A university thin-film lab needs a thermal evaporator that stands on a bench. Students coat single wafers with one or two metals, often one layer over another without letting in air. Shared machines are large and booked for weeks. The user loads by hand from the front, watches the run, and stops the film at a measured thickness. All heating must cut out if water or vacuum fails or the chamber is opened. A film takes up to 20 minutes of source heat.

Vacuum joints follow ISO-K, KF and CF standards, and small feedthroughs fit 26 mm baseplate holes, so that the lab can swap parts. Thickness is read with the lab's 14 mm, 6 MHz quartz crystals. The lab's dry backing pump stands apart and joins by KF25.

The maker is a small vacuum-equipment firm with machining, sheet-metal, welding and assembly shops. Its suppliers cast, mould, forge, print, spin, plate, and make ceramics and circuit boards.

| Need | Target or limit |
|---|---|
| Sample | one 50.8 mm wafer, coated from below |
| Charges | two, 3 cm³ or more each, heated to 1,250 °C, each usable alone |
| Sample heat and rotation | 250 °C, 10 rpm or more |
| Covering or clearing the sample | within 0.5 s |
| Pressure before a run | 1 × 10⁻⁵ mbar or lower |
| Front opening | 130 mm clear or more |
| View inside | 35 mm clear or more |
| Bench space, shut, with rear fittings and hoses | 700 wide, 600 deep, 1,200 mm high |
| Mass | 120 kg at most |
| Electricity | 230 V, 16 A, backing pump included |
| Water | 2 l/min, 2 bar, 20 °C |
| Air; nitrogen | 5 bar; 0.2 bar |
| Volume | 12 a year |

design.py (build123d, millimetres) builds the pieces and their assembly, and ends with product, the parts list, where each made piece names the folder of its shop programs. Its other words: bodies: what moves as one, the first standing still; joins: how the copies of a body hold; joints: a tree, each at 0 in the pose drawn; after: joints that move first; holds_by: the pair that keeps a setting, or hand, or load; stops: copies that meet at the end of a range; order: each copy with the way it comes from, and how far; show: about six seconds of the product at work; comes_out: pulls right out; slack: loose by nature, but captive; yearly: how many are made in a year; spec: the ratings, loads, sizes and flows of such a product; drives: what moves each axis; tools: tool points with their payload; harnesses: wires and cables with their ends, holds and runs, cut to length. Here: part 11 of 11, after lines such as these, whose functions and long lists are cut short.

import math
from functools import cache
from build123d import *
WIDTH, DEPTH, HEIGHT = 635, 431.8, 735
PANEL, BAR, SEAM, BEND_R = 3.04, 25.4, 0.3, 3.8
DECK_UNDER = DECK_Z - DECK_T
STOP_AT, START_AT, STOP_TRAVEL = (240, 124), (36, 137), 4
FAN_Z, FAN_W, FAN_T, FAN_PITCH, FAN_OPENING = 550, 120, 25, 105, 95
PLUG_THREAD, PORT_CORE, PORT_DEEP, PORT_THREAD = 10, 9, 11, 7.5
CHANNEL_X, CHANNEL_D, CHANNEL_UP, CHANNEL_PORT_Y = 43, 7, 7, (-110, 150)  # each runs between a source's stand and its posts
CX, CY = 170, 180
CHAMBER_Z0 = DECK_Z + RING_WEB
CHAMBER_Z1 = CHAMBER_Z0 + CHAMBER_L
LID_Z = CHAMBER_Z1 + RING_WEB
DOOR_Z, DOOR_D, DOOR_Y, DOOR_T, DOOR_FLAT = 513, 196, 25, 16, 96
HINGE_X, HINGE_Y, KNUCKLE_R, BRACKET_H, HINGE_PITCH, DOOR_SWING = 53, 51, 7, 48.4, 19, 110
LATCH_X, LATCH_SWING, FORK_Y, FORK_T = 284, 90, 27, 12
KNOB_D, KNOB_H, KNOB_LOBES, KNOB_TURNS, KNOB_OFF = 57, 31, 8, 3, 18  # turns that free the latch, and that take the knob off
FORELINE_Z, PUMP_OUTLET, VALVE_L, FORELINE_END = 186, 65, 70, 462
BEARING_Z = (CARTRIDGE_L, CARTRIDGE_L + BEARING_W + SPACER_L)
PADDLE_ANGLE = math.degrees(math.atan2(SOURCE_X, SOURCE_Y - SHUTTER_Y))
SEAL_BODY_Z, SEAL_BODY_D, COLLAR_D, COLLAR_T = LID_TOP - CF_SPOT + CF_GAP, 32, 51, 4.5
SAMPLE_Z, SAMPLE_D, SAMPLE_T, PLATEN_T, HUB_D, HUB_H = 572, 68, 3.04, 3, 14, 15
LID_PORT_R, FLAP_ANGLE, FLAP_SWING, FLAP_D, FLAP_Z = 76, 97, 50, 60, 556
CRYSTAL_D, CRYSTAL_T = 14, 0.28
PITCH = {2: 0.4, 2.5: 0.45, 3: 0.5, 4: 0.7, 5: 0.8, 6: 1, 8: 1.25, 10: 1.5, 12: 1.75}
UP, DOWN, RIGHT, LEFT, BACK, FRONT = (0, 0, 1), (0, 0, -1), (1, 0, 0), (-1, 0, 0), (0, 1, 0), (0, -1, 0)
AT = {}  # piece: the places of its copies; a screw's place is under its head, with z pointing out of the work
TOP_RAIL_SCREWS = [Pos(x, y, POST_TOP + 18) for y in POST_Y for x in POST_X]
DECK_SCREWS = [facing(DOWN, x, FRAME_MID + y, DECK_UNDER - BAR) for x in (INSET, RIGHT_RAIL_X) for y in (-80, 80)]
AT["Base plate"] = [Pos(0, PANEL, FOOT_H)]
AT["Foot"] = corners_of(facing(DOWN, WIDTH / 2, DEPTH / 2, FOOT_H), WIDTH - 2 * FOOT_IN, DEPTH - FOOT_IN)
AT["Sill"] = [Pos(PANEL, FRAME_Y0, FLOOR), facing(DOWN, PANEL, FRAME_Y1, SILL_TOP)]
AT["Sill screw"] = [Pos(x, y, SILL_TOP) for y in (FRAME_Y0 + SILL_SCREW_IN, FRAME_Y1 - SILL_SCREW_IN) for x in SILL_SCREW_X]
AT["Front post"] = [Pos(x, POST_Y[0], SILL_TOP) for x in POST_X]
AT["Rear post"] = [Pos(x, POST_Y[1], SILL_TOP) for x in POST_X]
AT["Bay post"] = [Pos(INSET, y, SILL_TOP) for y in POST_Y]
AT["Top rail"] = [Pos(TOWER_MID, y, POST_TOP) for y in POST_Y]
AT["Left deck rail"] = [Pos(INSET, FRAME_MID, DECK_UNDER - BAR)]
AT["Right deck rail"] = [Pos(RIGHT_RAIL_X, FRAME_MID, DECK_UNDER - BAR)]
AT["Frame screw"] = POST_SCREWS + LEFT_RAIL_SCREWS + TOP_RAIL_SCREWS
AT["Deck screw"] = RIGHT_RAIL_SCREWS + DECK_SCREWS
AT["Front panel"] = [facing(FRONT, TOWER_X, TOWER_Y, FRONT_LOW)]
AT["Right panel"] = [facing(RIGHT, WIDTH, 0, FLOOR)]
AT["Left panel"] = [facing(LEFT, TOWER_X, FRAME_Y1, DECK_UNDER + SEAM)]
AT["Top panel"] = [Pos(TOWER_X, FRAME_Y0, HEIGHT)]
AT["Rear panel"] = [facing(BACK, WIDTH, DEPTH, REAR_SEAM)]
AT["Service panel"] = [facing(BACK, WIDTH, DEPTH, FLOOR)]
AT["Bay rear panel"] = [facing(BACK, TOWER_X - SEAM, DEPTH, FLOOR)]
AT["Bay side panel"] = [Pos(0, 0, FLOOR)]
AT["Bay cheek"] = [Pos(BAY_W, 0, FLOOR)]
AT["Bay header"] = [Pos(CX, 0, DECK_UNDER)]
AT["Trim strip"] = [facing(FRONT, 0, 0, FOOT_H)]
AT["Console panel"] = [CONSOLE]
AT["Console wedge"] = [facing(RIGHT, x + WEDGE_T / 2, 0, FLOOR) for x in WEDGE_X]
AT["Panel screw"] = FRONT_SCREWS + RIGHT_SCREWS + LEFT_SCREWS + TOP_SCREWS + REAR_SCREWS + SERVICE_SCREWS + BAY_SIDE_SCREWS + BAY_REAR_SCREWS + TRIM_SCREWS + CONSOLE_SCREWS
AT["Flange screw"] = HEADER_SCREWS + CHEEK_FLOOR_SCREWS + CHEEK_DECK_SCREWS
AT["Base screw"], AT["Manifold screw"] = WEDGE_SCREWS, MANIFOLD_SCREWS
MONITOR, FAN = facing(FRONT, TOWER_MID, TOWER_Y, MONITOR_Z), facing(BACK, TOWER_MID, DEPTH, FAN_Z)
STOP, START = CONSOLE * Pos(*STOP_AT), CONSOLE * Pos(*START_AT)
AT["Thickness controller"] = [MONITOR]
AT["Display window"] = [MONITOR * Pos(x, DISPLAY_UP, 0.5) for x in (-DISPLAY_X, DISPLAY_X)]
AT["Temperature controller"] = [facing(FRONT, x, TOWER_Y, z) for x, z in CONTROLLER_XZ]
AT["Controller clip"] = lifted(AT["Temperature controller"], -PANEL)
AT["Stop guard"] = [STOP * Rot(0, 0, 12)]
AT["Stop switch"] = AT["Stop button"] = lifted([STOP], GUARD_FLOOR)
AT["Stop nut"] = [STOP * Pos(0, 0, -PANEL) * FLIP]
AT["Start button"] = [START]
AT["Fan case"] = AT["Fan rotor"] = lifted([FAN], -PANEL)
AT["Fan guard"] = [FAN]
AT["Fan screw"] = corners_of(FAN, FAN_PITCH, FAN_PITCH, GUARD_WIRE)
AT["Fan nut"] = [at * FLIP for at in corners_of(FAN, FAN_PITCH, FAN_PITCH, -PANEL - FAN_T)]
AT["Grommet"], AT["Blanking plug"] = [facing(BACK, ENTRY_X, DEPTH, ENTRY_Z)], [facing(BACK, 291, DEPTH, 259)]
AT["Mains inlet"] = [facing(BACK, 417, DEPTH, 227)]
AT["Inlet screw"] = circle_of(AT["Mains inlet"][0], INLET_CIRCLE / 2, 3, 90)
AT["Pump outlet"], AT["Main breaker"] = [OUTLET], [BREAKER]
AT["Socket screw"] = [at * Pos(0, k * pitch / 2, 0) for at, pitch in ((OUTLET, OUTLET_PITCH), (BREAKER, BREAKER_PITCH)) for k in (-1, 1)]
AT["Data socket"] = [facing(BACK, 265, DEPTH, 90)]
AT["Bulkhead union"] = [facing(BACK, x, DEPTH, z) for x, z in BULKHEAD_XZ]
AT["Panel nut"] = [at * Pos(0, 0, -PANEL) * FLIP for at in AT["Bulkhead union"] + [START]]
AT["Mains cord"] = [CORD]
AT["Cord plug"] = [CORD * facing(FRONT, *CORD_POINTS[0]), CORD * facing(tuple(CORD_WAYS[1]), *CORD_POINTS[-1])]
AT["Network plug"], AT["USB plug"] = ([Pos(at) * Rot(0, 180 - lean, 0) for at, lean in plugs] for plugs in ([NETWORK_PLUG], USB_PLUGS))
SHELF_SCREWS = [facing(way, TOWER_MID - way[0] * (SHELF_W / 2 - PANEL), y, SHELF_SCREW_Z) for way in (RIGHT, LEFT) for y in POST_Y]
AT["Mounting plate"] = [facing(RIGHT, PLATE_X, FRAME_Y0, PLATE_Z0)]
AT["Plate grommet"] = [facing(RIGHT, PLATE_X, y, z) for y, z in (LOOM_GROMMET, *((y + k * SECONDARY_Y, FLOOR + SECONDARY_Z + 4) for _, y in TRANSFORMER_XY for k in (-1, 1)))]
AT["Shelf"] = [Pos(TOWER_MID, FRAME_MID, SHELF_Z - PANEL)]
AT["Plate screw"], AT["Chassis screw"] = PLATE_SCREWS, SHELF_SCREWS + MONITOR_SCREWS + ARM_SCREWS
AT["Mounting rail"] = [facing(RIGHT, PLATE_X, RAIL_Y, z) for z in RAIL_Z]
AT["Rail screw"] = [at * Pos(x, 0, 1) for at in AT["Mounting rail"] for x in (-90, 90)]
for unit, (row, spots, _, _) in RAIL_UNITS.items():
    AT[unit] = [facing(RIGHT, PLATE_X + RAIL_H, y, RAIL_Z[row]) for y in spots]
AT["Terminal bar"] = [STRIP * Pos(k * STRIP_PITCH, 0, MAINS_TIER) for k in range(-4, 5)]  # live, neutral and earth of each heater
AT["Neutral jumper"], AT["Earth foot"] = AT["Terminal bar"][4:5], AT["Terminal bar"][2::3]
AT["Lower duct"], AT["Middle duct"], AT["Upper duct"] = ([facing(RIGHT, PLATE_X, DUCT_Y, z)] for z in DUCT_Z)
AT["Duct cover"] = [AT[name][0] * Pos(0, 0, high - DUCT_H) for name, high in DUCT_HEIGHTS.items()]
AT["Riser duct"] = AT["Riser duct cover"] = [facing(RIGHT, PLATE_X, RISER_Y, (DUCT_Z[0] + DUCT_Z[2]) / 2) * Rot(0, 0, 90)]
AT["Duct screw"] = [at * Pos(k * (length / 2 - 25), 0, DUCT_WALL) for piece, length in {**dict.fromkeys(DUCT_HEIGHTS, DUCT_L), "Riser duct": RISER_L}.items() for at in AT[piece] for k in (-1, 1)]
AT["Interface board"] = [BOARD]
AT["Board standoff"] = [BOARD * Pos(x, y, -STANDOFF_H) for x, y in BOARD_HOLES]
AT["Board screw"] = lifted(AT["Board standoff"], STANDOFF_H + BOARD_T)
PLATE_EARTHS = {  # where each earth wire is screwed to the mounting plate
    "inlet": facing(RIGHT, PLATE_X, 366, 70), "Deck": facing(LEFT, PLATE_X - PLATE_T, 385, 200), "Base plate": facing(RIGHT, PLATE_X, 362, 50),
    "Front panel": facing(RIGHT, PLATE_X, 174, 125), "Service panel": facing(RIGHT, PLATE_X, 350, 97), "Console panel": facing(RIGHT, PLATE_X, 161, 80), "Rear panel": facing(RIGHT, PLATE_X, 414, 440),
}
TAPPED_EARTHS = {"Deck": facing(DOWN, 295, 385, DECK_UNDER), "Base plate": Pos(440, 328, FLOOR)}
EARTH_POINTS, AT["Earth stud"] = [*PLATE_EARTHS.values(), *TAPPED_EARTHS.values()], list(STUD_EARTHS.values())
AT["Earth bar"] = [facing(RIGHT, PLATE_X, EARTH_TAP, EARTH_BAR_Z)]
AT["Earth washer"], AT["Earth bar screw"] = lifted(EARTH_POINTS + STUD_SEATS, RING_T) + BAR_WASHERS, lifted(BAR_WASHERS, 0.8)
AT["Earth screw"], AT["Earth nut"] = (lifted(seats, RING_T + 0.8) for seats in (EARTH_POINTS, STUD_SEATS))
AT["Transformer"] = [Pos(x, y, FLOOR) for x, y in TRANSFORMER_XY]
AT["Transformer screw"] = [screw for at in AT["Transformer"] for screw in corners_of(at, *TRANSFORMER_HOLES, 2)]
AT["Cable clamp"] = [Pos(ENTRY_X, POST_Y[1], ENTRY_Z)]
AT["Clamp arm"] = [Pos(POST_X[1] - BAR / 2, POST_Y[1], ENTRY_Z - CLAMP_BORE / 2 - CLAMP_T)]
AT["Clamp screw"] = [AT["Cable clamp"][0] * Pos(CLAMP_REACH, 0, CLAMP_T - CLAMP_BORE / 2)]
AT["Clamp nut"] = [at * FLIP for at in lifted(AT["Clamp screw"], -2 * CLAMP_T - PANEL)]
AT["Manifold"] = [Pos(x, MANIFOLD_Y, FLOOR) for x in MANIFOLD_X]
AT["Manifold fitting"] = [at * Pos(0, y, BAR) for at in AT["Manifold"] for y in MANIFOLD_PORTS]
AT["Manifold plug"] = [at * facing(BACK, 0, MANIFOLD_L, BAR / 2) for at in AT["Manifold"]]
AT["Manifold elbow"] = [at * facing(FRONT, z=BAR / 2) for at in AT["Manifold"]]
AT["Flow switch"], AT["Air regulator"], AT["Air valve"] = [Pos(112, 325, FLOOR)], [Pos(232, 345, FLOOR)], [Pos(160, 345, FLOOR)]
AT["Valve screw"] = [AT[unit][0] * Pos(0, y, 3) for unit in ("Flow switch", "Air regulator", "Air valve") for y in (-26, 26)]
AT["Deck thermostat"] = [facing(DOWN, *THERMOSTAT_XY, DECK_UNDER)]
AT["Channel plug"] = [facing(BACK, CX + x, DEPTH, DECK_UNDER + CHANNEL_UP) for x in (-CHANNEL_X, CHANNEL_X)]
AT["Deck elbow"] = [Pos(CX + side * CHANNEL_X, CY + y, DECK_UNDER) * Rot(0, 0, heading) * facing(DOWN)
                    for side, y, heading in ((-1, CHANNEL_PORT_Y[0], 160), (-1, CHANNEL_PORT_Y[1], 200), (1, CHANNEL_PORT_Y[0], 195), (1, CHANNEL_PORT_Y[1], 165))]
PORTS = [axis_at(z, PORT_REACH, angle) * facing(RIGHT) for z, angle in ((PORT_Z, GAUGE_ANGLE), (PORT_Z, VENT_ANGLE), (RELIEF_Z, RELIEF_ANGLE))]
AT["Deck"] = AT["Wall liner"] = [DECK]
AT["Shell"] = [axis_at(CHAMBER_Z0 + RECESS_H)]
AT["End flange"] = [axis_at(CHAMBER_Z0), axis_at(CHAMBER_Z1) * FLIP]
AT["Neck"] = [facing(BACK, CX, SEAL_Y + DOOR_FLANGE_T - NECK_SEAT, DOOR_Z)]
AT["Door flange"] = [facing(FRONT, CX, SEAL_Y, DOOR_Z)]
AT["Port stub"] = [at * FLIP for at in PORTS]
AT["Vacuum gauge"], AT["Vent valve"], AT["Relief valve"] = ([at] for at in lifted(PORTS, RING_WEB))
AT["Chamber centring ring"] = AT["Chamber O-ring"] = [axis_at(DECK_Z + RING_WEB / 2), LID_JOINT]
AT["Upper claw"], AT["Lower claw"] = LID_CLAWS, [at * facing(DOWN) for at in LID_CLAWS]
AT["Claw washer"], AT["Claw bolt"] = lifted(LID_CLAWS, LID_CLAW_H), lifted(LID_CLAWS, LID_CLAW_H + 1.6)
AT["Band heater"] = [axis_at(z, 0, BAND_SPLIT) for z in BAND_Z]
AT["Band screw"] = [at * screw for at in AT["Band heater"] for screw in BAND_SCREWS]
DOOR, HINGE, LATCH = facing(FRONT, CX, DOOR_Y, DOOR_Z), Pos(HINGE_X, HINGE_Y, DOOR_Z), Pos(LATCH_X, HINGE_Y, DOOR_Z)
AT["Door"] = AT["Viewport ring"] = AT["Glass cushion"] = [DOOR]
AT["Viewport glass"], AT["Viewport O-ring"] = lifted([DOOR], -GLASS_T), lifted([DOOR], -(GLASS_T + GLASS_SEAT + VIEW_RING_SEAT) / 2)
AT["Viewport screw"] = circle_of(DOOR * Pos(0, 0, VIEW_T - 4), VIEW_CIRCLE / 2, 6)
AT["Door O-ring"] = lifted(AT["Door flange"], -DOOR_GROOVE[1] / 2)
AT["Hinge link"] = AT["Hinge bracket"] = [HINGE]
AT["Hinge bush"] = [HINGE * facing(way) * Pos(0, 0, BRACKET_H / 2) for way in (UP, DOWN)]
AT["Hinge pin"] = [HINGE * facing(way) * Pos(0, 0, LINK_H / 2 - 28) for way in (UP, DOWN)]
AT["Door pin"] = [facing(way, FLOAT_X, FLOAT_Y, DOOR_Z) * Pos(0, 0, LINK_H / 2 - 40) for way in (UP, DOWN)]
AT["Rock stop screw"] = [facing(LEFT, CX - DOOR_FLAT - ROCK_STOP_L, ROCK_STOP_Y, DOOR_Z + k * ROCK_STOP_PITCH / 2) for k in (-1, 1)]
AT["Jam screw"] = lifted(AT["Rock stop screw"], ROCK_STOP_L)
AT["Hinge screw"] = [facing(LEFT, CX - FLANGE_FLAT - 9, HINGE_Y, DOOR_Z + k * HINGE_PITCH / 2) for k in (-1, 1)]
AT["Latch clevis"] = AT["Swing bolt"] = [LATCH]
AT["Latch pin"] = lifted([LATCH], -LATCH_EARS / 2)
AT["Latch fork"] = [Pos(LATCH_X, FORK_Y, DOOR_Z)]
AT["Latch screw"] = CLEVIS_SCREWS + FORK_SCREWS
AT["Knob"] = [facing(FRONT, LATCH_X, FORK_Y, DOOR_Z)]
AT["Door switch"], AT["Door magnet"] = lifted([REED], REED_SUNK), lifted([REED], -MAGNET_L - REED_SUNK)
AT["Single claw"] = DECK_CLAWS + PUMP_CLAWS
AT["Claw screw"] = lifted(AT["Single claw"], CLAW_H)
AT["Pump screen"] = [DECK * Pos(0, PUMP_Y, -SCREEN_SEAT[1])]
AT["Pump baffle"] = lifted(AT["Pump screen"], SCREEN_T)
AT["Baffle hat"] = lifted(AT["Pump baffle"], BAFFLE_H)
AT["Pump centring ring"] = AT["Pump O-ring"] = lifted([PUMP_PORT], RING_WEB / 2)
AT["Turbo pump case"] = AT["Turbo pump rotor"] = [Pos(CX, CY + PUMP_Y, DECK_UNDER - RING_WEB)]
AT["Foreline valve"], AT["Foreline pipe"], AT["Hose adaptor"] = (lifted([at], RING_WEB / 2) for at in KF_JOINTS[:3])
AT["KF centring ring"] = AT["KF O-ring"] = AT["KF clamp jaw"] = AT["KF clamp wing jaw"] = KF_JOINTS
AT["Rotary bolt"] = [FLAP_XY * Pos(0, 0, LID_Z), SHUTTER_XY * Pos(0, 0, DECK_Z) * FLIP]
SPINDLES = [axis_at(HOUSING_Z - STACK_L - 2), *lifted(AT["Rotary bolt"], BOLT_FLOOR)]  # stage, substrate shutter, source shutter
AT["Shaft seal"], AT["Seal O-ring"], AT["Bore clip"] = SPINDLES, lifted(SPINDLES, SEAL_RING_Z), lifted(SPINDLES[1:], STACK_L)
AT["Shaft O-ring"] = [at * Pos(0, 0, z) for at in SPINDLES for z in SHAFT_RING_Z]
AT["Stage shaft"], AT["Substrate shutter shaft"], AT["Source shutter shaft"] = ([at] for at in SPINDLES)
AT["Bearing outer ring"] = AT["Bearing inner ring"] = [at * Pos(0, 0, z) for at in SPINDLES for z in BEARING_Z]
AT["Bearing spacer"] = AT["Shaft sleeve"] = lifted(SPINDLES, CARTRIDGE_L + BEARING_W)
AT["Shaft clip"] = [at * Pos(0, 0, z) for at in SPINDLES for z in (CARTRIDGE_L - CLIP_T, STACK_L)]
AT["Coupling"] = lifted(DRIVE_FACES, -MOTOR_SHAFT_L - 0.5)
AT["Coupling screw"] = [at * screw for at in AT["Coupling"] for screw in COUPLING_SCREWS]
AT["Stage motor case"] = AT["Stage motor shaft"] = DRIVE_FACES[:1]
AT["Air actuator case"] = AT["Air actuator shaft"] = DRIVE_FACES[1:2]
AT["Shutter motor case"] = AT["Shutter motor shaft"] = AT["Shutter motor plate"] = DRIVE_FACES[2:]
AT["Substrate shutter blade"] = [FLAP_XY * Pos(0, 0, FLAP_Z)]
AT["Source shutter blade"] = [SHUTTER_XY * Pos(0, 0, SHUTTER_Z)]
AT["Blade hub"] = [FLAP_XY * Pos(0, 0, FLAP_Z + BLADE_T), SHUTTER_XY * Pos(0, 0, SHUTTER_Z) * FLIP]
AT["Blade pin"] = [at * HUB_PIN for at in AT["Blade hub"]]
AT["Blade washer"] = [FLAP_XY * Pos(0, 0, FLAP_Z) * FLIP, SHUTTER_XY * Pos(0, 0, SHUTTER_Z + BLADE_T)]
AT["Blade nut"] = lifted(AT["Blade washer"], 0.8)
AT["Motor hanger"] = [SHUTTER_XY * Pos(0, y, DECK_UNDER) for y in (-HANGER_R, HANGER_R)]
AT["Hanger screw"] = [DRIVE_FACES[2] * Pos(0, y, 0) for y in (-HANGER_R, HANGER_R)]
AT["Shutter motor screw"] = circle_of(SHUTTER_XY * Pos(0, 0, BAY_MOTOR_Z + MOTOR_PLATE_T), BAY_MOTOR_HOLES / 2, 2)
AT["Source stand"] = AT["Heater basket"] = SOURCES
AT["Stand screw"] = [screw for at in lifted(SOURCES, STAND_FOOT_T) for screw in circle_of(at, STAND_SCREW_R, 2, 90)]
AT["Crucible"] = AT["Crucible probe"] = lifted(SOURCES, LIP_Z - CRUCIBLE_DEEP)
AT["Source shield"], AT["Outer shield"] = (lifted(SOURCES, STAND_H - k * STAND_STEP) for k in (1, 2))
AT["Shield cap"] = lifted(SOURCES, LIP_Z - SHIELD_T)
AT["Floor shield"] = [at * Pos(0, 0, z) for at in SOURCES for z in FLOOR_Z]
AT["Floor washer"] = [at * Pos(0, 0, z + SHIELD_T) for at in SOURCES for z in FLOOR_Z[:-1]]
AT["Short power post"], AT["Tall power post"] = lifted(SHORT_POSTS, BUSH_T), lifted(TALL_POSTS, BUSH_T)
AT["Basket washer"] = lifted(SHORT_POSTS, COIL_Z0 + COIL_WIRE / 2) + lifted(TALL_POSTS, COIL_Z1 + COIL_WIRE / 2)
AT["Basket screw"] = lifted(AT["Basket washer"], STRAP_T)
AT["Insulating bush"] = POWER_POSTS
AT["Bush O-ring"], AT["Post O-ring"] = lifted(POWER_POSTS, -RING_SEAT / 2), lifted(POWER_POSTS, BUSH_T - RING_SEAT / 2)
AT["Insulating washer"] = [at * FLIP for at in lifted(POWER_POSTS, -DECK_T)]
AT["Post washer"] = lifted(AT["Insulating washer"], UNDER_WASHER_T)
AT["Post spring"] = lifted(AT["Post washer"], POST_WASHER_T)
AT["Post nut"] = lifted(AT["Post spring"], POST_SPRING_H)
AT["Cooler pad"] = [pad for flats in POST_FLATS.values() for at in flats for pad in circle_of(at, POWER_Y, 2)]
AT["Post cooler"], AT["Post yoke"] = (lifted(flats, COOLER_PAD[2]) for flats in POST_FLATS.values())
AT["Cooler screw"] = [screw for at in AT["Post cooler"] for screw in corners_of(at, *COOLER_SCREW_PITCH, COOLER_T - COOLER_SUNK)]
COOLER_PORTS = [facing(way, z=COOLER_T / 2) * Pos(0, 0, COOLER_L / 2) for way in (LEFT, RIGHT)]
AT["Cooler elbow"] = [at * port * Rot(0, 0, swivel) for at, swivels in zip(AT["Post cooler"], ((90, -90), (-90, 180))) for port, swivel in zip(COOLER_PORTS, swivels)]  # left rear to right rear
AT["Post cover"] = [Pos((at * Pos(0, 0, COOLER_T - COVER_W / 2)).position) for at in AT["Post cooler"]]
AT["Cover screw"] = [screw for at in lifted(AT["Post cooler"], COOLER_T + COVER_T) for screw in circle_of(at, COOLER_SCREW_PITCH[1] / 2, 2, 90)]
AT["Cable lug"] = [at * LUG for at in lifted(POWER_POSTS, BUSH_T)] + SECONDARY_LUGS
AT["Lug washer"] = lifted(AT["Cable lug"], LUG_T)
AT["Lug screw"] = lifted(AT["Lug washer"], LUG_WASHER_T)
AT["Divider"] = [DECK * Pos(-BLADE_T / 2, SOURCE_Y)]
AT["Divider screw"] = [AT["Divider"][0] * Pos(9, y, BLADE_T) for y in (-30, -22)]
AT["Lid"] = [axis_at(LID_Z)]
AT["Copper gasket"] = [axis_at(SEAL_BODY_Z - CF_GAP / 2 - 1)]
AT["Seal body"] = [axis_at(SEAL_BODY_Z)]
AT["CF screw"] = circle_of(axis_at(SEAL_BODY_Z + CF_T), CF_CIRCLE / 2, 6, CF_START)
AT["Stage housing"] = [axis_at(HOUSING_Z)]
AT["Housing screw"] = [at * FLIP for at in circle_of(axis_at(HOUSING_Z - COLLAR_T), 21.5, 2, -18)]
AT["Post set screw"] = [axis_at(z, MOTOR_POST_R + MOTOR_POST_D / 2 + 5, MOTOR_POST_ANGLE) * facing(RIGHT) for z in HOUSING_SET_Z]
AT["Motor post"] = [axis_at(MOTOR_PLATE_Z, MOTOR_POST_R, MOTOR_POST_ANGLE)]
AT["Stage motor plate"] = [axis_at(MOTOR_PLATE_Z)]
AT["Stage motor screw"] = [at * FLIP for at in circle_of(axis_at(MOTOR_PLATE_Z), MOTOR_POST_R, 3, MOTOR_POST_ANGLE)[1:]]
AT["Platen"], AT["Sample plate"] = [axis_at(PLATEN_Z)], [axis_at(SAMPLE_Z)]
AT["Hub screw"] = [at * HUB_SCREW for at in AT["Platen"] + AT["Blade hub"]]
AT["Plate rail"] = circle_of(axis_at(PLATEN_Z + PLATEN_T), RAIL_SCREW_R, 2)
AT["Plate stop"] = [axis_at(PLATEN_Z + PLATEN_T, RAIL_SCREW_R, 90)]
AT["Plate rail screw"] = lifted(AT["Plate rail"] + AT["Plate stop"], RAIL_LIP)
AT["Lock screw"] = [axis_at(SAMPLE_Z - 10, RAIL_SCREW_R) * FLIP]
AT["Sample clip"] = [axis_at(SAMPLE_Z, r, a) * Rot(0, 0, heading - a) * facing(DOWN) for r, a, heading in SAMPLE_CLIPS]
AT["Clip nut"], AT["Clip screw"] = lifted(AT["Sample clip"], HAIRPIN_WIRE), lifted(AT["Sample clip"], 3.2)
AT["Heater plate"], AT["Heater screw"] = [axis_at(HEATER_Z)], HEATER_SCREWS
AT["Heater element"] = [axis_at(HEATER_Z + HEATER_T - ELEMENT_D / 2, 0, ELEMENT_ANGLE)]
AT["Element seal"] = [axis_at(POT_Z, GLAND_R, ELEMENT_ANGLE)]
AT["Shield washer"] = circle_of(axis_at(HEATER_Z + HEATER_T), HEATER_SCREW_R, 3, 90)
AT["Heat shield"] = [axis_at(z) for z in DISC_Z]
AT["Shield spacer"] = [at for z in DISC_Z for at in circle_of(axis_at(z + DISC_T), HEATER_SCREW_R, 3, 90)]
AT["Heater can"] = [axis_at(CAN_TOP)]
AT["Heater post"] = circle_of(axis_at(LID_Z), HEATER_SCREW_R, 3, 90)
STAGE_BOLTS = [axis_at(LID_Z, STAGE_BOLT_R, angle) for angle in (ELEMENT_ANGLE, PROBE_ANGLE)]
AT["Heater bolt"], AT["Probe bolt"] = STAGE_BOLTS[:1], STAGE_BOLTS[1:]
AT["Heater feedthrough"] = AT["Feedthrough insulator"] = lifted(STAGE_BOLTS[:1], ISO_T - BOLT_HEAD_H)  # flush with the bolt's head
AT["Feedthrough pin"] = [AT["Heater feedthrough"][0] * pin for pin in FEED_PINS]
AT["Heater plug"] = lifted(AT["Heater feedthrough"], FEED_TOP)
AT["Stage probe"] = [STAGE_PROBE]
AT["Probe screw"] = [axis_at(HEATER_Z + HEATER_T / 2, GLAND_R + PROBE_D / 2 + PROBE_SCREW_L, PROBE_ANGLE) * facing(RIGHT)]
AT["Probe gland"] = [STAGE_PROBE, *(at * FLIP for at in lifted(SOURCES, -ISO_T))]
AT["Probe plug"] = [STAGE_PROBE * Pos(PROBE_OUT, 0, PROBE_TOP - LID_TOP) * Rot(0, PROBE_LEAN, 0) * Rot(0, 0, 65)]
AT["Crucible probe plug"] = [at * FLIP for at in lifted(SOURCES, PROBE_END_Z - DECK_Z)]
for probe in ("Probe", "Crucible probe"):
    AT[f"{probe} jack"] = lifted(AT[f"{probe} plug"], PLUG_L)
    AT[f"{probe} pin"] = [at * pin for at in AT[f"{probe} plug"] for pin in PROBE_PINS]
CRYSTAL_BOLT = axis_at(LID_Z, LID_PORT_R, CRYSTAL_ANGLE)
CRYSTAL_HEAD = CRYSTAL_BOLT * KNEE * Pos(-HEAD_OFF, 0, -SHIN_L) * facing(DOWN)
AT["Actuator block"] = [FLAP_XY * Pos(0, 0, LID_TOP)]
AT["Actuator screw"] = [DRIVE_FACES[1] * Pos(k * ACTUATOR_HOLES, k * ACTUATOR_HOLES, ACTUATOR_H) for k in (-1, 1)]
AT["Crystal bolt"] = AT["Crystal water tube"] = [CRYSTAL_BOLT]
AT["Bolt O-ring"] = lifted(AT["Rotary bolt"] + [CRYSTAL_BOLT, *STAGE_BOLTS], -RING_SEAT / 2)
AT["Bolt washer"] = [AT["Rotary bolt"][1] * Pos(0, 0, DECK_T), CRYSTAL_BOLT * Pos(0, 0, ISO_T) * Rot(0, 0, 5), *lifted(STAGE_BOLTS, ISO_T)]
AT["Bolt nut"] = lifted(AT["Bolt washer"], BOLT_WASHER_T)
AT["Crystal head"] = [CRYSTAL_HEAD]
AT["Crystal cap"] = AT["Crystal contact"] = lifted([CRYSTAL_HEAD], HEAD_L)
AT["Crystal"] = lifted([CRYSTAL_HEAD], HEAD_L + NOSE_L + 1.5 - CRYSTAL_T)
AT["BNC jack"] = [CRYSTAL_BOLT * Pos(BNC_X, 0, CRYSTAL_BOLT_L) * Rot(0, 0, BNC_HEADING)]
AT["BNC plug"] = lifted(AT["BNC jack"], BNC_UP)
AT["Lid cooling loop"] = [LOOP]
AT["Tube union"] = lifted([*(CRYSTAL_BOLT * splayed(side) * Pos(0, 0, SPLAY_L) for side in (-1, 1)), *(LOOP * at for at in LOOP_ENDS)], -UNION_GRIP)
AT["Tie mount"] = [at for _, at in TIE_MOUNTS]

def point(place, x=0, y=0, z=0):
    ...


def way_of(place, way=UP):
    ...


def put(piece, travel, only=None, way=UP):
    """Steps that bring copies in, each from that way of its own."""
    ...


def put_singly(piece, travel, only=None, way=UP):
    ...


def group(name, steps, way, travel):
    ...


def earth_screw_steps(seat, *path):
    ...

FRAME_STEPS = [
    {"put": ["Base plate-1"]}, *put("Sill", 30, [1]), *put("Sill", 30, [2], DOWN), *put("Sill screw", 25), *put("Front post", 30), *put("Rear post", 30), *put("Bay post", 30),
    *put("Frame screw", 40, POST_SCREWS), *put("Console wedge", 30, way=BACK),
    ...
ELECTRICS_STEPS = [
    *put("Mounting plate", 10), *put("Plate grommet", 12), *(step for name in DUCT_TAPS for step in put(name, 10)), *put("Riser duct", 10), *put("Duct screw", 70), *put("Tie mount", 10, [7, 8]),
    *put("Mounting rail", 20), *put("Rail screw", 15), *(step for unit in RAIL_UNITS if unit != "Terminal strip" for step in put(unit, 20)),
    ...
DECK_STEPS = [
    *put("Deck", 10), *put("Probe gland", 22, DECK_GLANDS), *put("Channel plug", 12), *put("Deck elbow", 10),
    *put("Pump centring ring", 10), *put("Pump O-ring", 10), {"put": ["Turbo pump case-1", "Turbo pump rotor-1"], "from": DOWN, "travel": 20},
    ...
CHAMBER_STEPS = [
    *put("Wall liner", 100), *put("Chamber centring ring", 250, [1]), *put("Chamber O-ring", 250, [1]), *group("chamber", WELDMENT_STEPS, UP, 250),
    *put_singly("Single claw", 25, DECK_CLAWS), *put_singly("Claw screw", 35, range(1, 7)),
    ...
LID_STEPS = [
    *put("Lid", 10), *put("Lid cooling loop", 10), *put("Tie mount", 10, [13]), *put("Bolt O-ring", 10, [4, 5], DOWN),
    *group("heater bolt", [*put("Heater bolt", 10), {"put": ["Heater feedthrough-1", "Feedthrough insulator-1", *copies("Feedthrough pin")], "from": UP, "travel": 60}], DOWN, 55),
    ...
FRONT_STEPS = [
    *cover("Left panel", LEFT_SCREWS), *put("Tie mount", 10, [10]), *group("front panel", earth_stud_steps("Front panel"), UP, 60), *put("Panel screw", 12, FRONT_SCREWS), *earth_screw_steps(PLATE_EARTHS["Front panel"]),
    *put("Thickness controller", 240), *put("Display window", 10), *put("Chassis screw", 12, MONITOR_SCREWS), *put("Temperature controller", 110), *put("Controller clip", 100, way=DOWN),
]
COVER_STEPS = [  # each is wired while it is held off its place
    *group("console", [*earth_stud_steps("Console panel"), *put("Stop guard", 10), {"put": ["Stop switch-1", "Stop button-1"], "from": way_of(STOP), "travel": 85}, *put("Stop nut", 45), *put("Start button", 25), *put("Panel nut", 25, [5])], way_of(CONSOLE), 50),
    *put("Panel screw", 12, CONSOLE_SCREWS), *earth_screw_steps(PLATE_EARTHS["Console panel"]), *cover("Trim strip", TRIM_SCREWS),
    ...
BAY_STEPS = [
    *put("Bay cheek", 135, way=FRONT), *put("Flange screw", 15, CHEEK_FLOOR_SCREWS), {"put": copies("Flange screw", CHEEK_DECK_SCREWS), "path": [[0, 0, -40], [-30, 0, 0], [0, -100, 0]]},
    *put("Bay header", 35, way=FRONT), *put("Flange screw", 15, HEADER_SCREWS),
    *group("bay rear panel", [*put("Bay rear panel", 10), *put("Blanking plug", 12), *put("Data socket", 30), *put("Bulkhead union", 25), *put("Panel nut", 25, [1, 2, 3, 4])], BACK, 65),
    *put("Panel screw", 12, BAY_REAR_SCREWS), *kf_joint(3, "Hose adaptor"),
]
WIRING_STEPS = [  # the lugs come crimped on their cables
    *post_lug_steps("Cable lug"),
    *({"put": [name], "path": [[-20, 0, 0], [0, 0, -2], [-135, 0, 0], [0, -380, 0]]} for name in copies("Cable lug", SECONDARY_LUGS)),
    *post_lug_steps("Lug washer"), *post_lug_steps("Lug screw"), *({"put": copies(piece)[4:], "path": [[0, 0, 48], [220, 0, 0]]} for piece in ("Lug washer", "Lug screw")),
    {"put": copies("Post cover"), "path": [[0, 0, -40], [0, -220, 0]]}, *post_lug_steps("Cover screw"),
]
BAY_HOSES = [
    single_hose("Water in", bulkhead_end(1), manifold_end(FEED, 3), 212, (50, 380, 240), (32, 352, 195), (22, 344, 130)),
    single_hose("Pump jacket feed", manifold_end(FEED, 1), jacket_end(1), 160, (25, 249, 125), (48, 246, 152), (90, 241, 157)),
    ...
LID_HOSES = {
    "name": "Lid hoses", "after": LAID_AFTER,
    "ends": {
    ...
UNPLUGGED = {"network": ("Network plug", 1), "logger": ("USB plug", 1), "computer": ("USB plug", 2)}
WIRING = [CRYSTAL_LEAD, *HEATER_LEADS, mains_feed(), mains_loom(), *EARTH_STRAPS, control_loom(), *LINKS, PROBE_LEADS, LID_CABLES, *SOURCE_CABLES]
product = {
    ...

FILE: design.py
    "joints": [
        {"name": "stage", "type": "hinge", "on": "frame", "moves": "stage", "at": point(SPINDLES[0], z=BEARING_Z[1]), "axis": UP},
        {"name": "substrate shutter", "type": "hinge", "on": "frame", "moves": "substrate shutter", "at": point(SPINDLES[1], z=BEARING_Z[1]), "axis": UP, "range": [0, FLAP_SWING]},
        {"name": "source shutter", "type": "hinge", "on": "frame", "moves": "source shutter", "at": point(SPINDLES[2], z=BEARING_Z[1]), "axis": UP, "range": [-round(2 * PADDLE_ANGLE), round(2 * PADDLE_ANGLE)]},
        {"name": "latch", "type": "hinge", "on": "frame", "moves": "latch", "at": point(LATCH), "axis": UP, "range": [0, LATCH_SWING], "after": {"knob": 360 * KNOB_TURNS}, "holds_by": ["Knob-1", "Latch fork-1"]},
        {"name": "knob", "type": "screw", "on": "latch", "moves": "knob", "at": point(AT["Knob"][0]), "axis": FRONT, "pitch": PITCH[8], "range": [0, 360 * KNOB_OFF], "comes_out": True},
        {"name": "door", "type": "hinge", "on": "frame", "moves": "door", "at": point(HINGE), "axis": DOWN, "range": [0, DOOR_SWING], "after": {"knob": 360 * KNOB_TURNS, "latch": LATCH_SWING}, "holds_by": "hand"},
        {"name": "stop button", "type": "slide", "on": "frame", "moves": "stop button", "at": point(STOP), "axis": way_of(STOP, DOWN), "range": [0, STOP_TRAVEL], "holds_by": ["Stop switch-1", "Stop button-1"]},
        {"name": "turbo", "type": "hinge", "on": "frame", "moves": "turbo rotor", "at": point(AT["Turbo pump rotor"][0], z=-45), "axis": UP},
        {"name": "fan", "type": "hinge", "on": "frame", "moves": "fan rotor", "at": point(FAN, z=-PANEL - FAN_T / 2), "axis": BACK},
        # Each unplugged lead's plug hangs free on its cable
        *({"name": f"{name} plug", "type": "hinge", "on": "frame", "moves": f"{name} plug", "at": point(AT[piece][k - 1]), "axis": way_of(AT[piece][k - 1]), "range": [-10, 10], "slack": True} for name, (piece, k) in UNPLUGGED.items()),
    ],
    "stops": [
        {"joint": "door", "at": 0, "between": ["Door-1", "Door flange-1"]},
        {"joint": "door", "at": DOOR_SWING, "between": ["Hinge link-1", "Hinge bracket-1"]},
        {"joint": "latch", "at": 0, "between": ["Swing bolt-1", "Latch fork-1"]},
        {"joint": "latch", "at": LATCH_SWING, "between": ["Swing bolt-1", "Latch clevis-1"]},
        {"joint": "knob", "at": 0, "between": ["Knob-1", "Latch fork-1"]},
        {"joint": "stop button", "at": STOP_TRAVEL, "between": ["Stop button-1", "Stop switch-1"]},
    ],
    "drives": [
        {"joint": "stage", "by": ["Stage motor case-1", "Stage motor shaft-1"], "rated": 0.7, "peak": 1.2, "speed": 120, "brake": False},
        {"joint": "substrate shutter", "by": ["Air actuator case-1", "Air actuator shaft-1"], "rated": 0.25, "peak": 0.25, "speed": 170, "brake": False},
        {"joint": "source shutter", "by": ["Shutter motor case-1", "Shutter motor shaft-1"], "rated": 0.4, "peak": 0.7, "speed": 60, "brake": False},
        {"joint": "turbo", "by": ["Turbo pump case-1", "Turbo pump rotor-1"], "rated": 0.008, "peak": 0.012, "speed": 540000, "brake": False},
        {"joint": "fan", "by": ["Fan case-1", "Fan rotor-1"], "rated": 0.006, "peak": 0.01, "speed": 16800, "brake": False},
    ],
    # Mains, 230 V 16 A: inlet, main breaker, main contactor. The start button pulls it in, it holds itself, and the stop button or the deck thermostat drops it.
    # Behind it: breaker 4 for the backing pump's outlet, and the heater contactor, which breaks both poles of all heating.
    # That one's coil runs through flow switch, door switch, the limit relays of the three temperature controllers, and the board's switch for good vacuum.
    # A limit relay latches open at 450 C on the stage, at 1550 C on a crucible, or with a broken probe: this ends a run with a shorted relay or thyristor.
    # With the charge at 1400 C a crucible's probe reads about 1500 C; the full 10 V would take it past 1650 C.
    # Breaker 1, through two solid state relays: stage heater 1.3 A, bands 0.9 A each.
    # Breakers 2 and 3: a thyristor controller and a transformer for each source, 8 V 60 A through two cables of 35 mm2; SELV, so not earthed.
    # The primary takes 2.6 A of its rated 3.26 A. With bridged turns the controller limits it to 2.8 A; behind that stand the 3 A breaker and the winding's cut-out.
    # Breaker 5, ahead of both contactors: the four controllers and the 24 V 10 A supply.
    # The interface board feeds turbo pump, motors, valves, gauge and fan.
    # Both motors, the air valve and the foreline valve share RUN, the 24 V of the main contactor's coil: the stop button
    # takes their power, the substrate shutter and the foreline close, and the turbo pump loses its start signal.
    # Deck, base plate, mounting plate, transformers and the panels that carry switches, sockets or cables have earth wires;
    # the other panels are earthed by their countersinks, which are masked from the powder.
    # Water, in three branches: pump jacket, both post coolers and left deck channel; right deck channel and lid loop; crystal head.
    "harnesses": [*BAY_HOSES, LID_HOSES, *WIRING],
    "tools": [{"on": "Sample plate-1", "at": [CX, CY, SAMPLE_Z], "payload_kg": 0.2}],

    "order": [
        *FRAME_STEPS,
        *group("electrics", ELECTRICS_STEPS, UP, 680), *put("Plate screw", 14), *put("Shelf", 130), *put("Chassis screw", 12, SHELF_SCREWS), *put("Tie mount", 10, [5, 6]),
        *put("Top rail", 20), *put("Frame screw", 40, TOP_RAIL_SCREWS), *earth_screw_steps(PLATE_EARTHS["Base plate"]), *earth_screw_steps(TAPPED_EARTHS["Base plate"], [0, 0, 20], [0, 150, 0]),
        *FRONT_STEPS,
        *group("deck", DECK_STEPS, UP, 260), *put_singly("Deck screw", 40, DECK_SCREWS), *earth_screw_steps(PLATE_EARTHS["Deck"]), *earth_screw_steps(TAPPED_EARTHS["Deck"]),
        *CHAMBER_STEPS,
        *put("Chamber centring ring", 10, [2]), *put("Chamber O-ring", 10, [2]), *group("lid", LID_STEPS, UP, 160),
        *put("Upper claw", 25), *put_singly("Lower claw", 25), *put("Claw washer", 10), *put("Claw bolt", 50),
        *BAY_STEPS, *WIRING_STEPS, *COVER_STEPS,
        {"put": ["Mains cord-1", "Cord plug-1", "Cord plug-2"], "from": UP, "travel": 50},
    ],
    "show": [
        {"move": {"knob": 360 * KNOB_TURNS}, "seconds": 0.6},
        {"move": {"latch": LATCH_SWING}, "seconds": 0.5},
        {"move": {"door": DOOR_SWING}, "seconds": 1},
        {"move": {"substrate shutter": FLAP_SWING, "stage": 90, "turbo": 720, "fan": 720}, "seconds": 0.75, "steady": True},
        {"move": {"source shutter": round(2 * PADDLE_ANGLE), "stage": 210, "turbo": 1680, "fan": 1680}, "seconds": 1, "steady": True},
        {"move": {"substrate shutter": 0, "stage": 300, "turbo": 2400, "fan": 2400}, "seconds": 0.75, "steady": True},
        {"move": {"source shutter": -round(2 * PADDLE_ANGLE), "stage": 520, "turbo": 4150, "fan": 4150}, "seconds": 1.8, "steady": True},
    ],
    "spec": {
        "grams": 100000,
        "size": [WIDTH, None, 981],
        "volts": 230, "watts": 2600, "rpm": 20, "wafer": 50.8, "mbar": 5e-6, "bake_c": 100, "range_c": [20, 300],
        "hot": {"Heater basket-1": 2000, "Heater basket-2": 2000, "Heater element-1": 600, "Band heater-1": 100, "Band heater-2": 100},
        "loads": [{"in": f"{piece}-1", "bar": 1} for piece in ("Shell", "Neck", "Lid", "Deck", "Door", "Viewport glass")],  # the air presses from outside
        "flows": [
            *({"of": "water", "bar": 2, "bore": 5, **{mouth: [CX + x, CY + y, DECK_UNDER + CHANNEL_UP] for mouth, y in zip(("in", "out"), CHANNEL_PORT_Y)}} for x in (-CHANNEL_X, CHANNEL_X)),
            *({"of": "water", "bar": 2, "bore": 5, **{mouth: point(at * port, z=-PORT_THREAD) for mouth, port in zip(("out", "in"), COOLER_PORTS)}} for at in AT["Post cooler"]),
            {"of": "air", "bar": 1, "bore": 8, "in": [CX, CY, DOOR_Z], "out": point(AT["Hose adaptor"][0], z=55)},  # drawn out by the pumps
        ],
        "vacuum": ["Shell-1", "Deck-1", "Lid-1", "Neck-1", "Door flange-1", "Door-1", "Viewport glass-1", "Seal body-1", "Foreline pipe-1"],
        "mates": [
            ["End flange-1", "ISO-K200 flange", [CX, CY, CHAMBER_Z0], DOWN],
            ["End flange-2", "ISO-K200 flange", [CX, CY, CHAMBER_Z1], UP],
            ["Lid-1", "ISO-K200 flange", [CX, CY, LID_Z], DOWN],
            ["Seal body-1", "CF40 flange", [CX, CY, SEAL_BODY_Z], DOWN],
            ["Turbo pump case-1", "ISO-K63 flange", point(AT["Turbo pump case"][0]), UP],
            ["Foreline pipe-1", "KF25 flange", [CX, FORELINE_END, FORELINE_Z], BACK],
            *([f"Port stub-{k}", "KF25 flange", point(at), way_of(at)] for k, at in enumerate(PORTS, 1)),
            ["Lid-1", "baseplate hole 26", point(CRYSTAL_BOLT), DOWN],
            *(["Lid-1", "baseplate hole 26", point(at), DOWN] for at in STAGE_BOLTS),
            ["Crystal bolt-1", "baseplate bolt 25.4", point(CRYSTAL_BOLT), UP],
            ["Crystal cap-1", "crystal seat", point(AT["Crystal"][0], z=CRYSTAL_T), way_of(CRYSTAL_HEAD, DOWN)],
        ],
    },
}
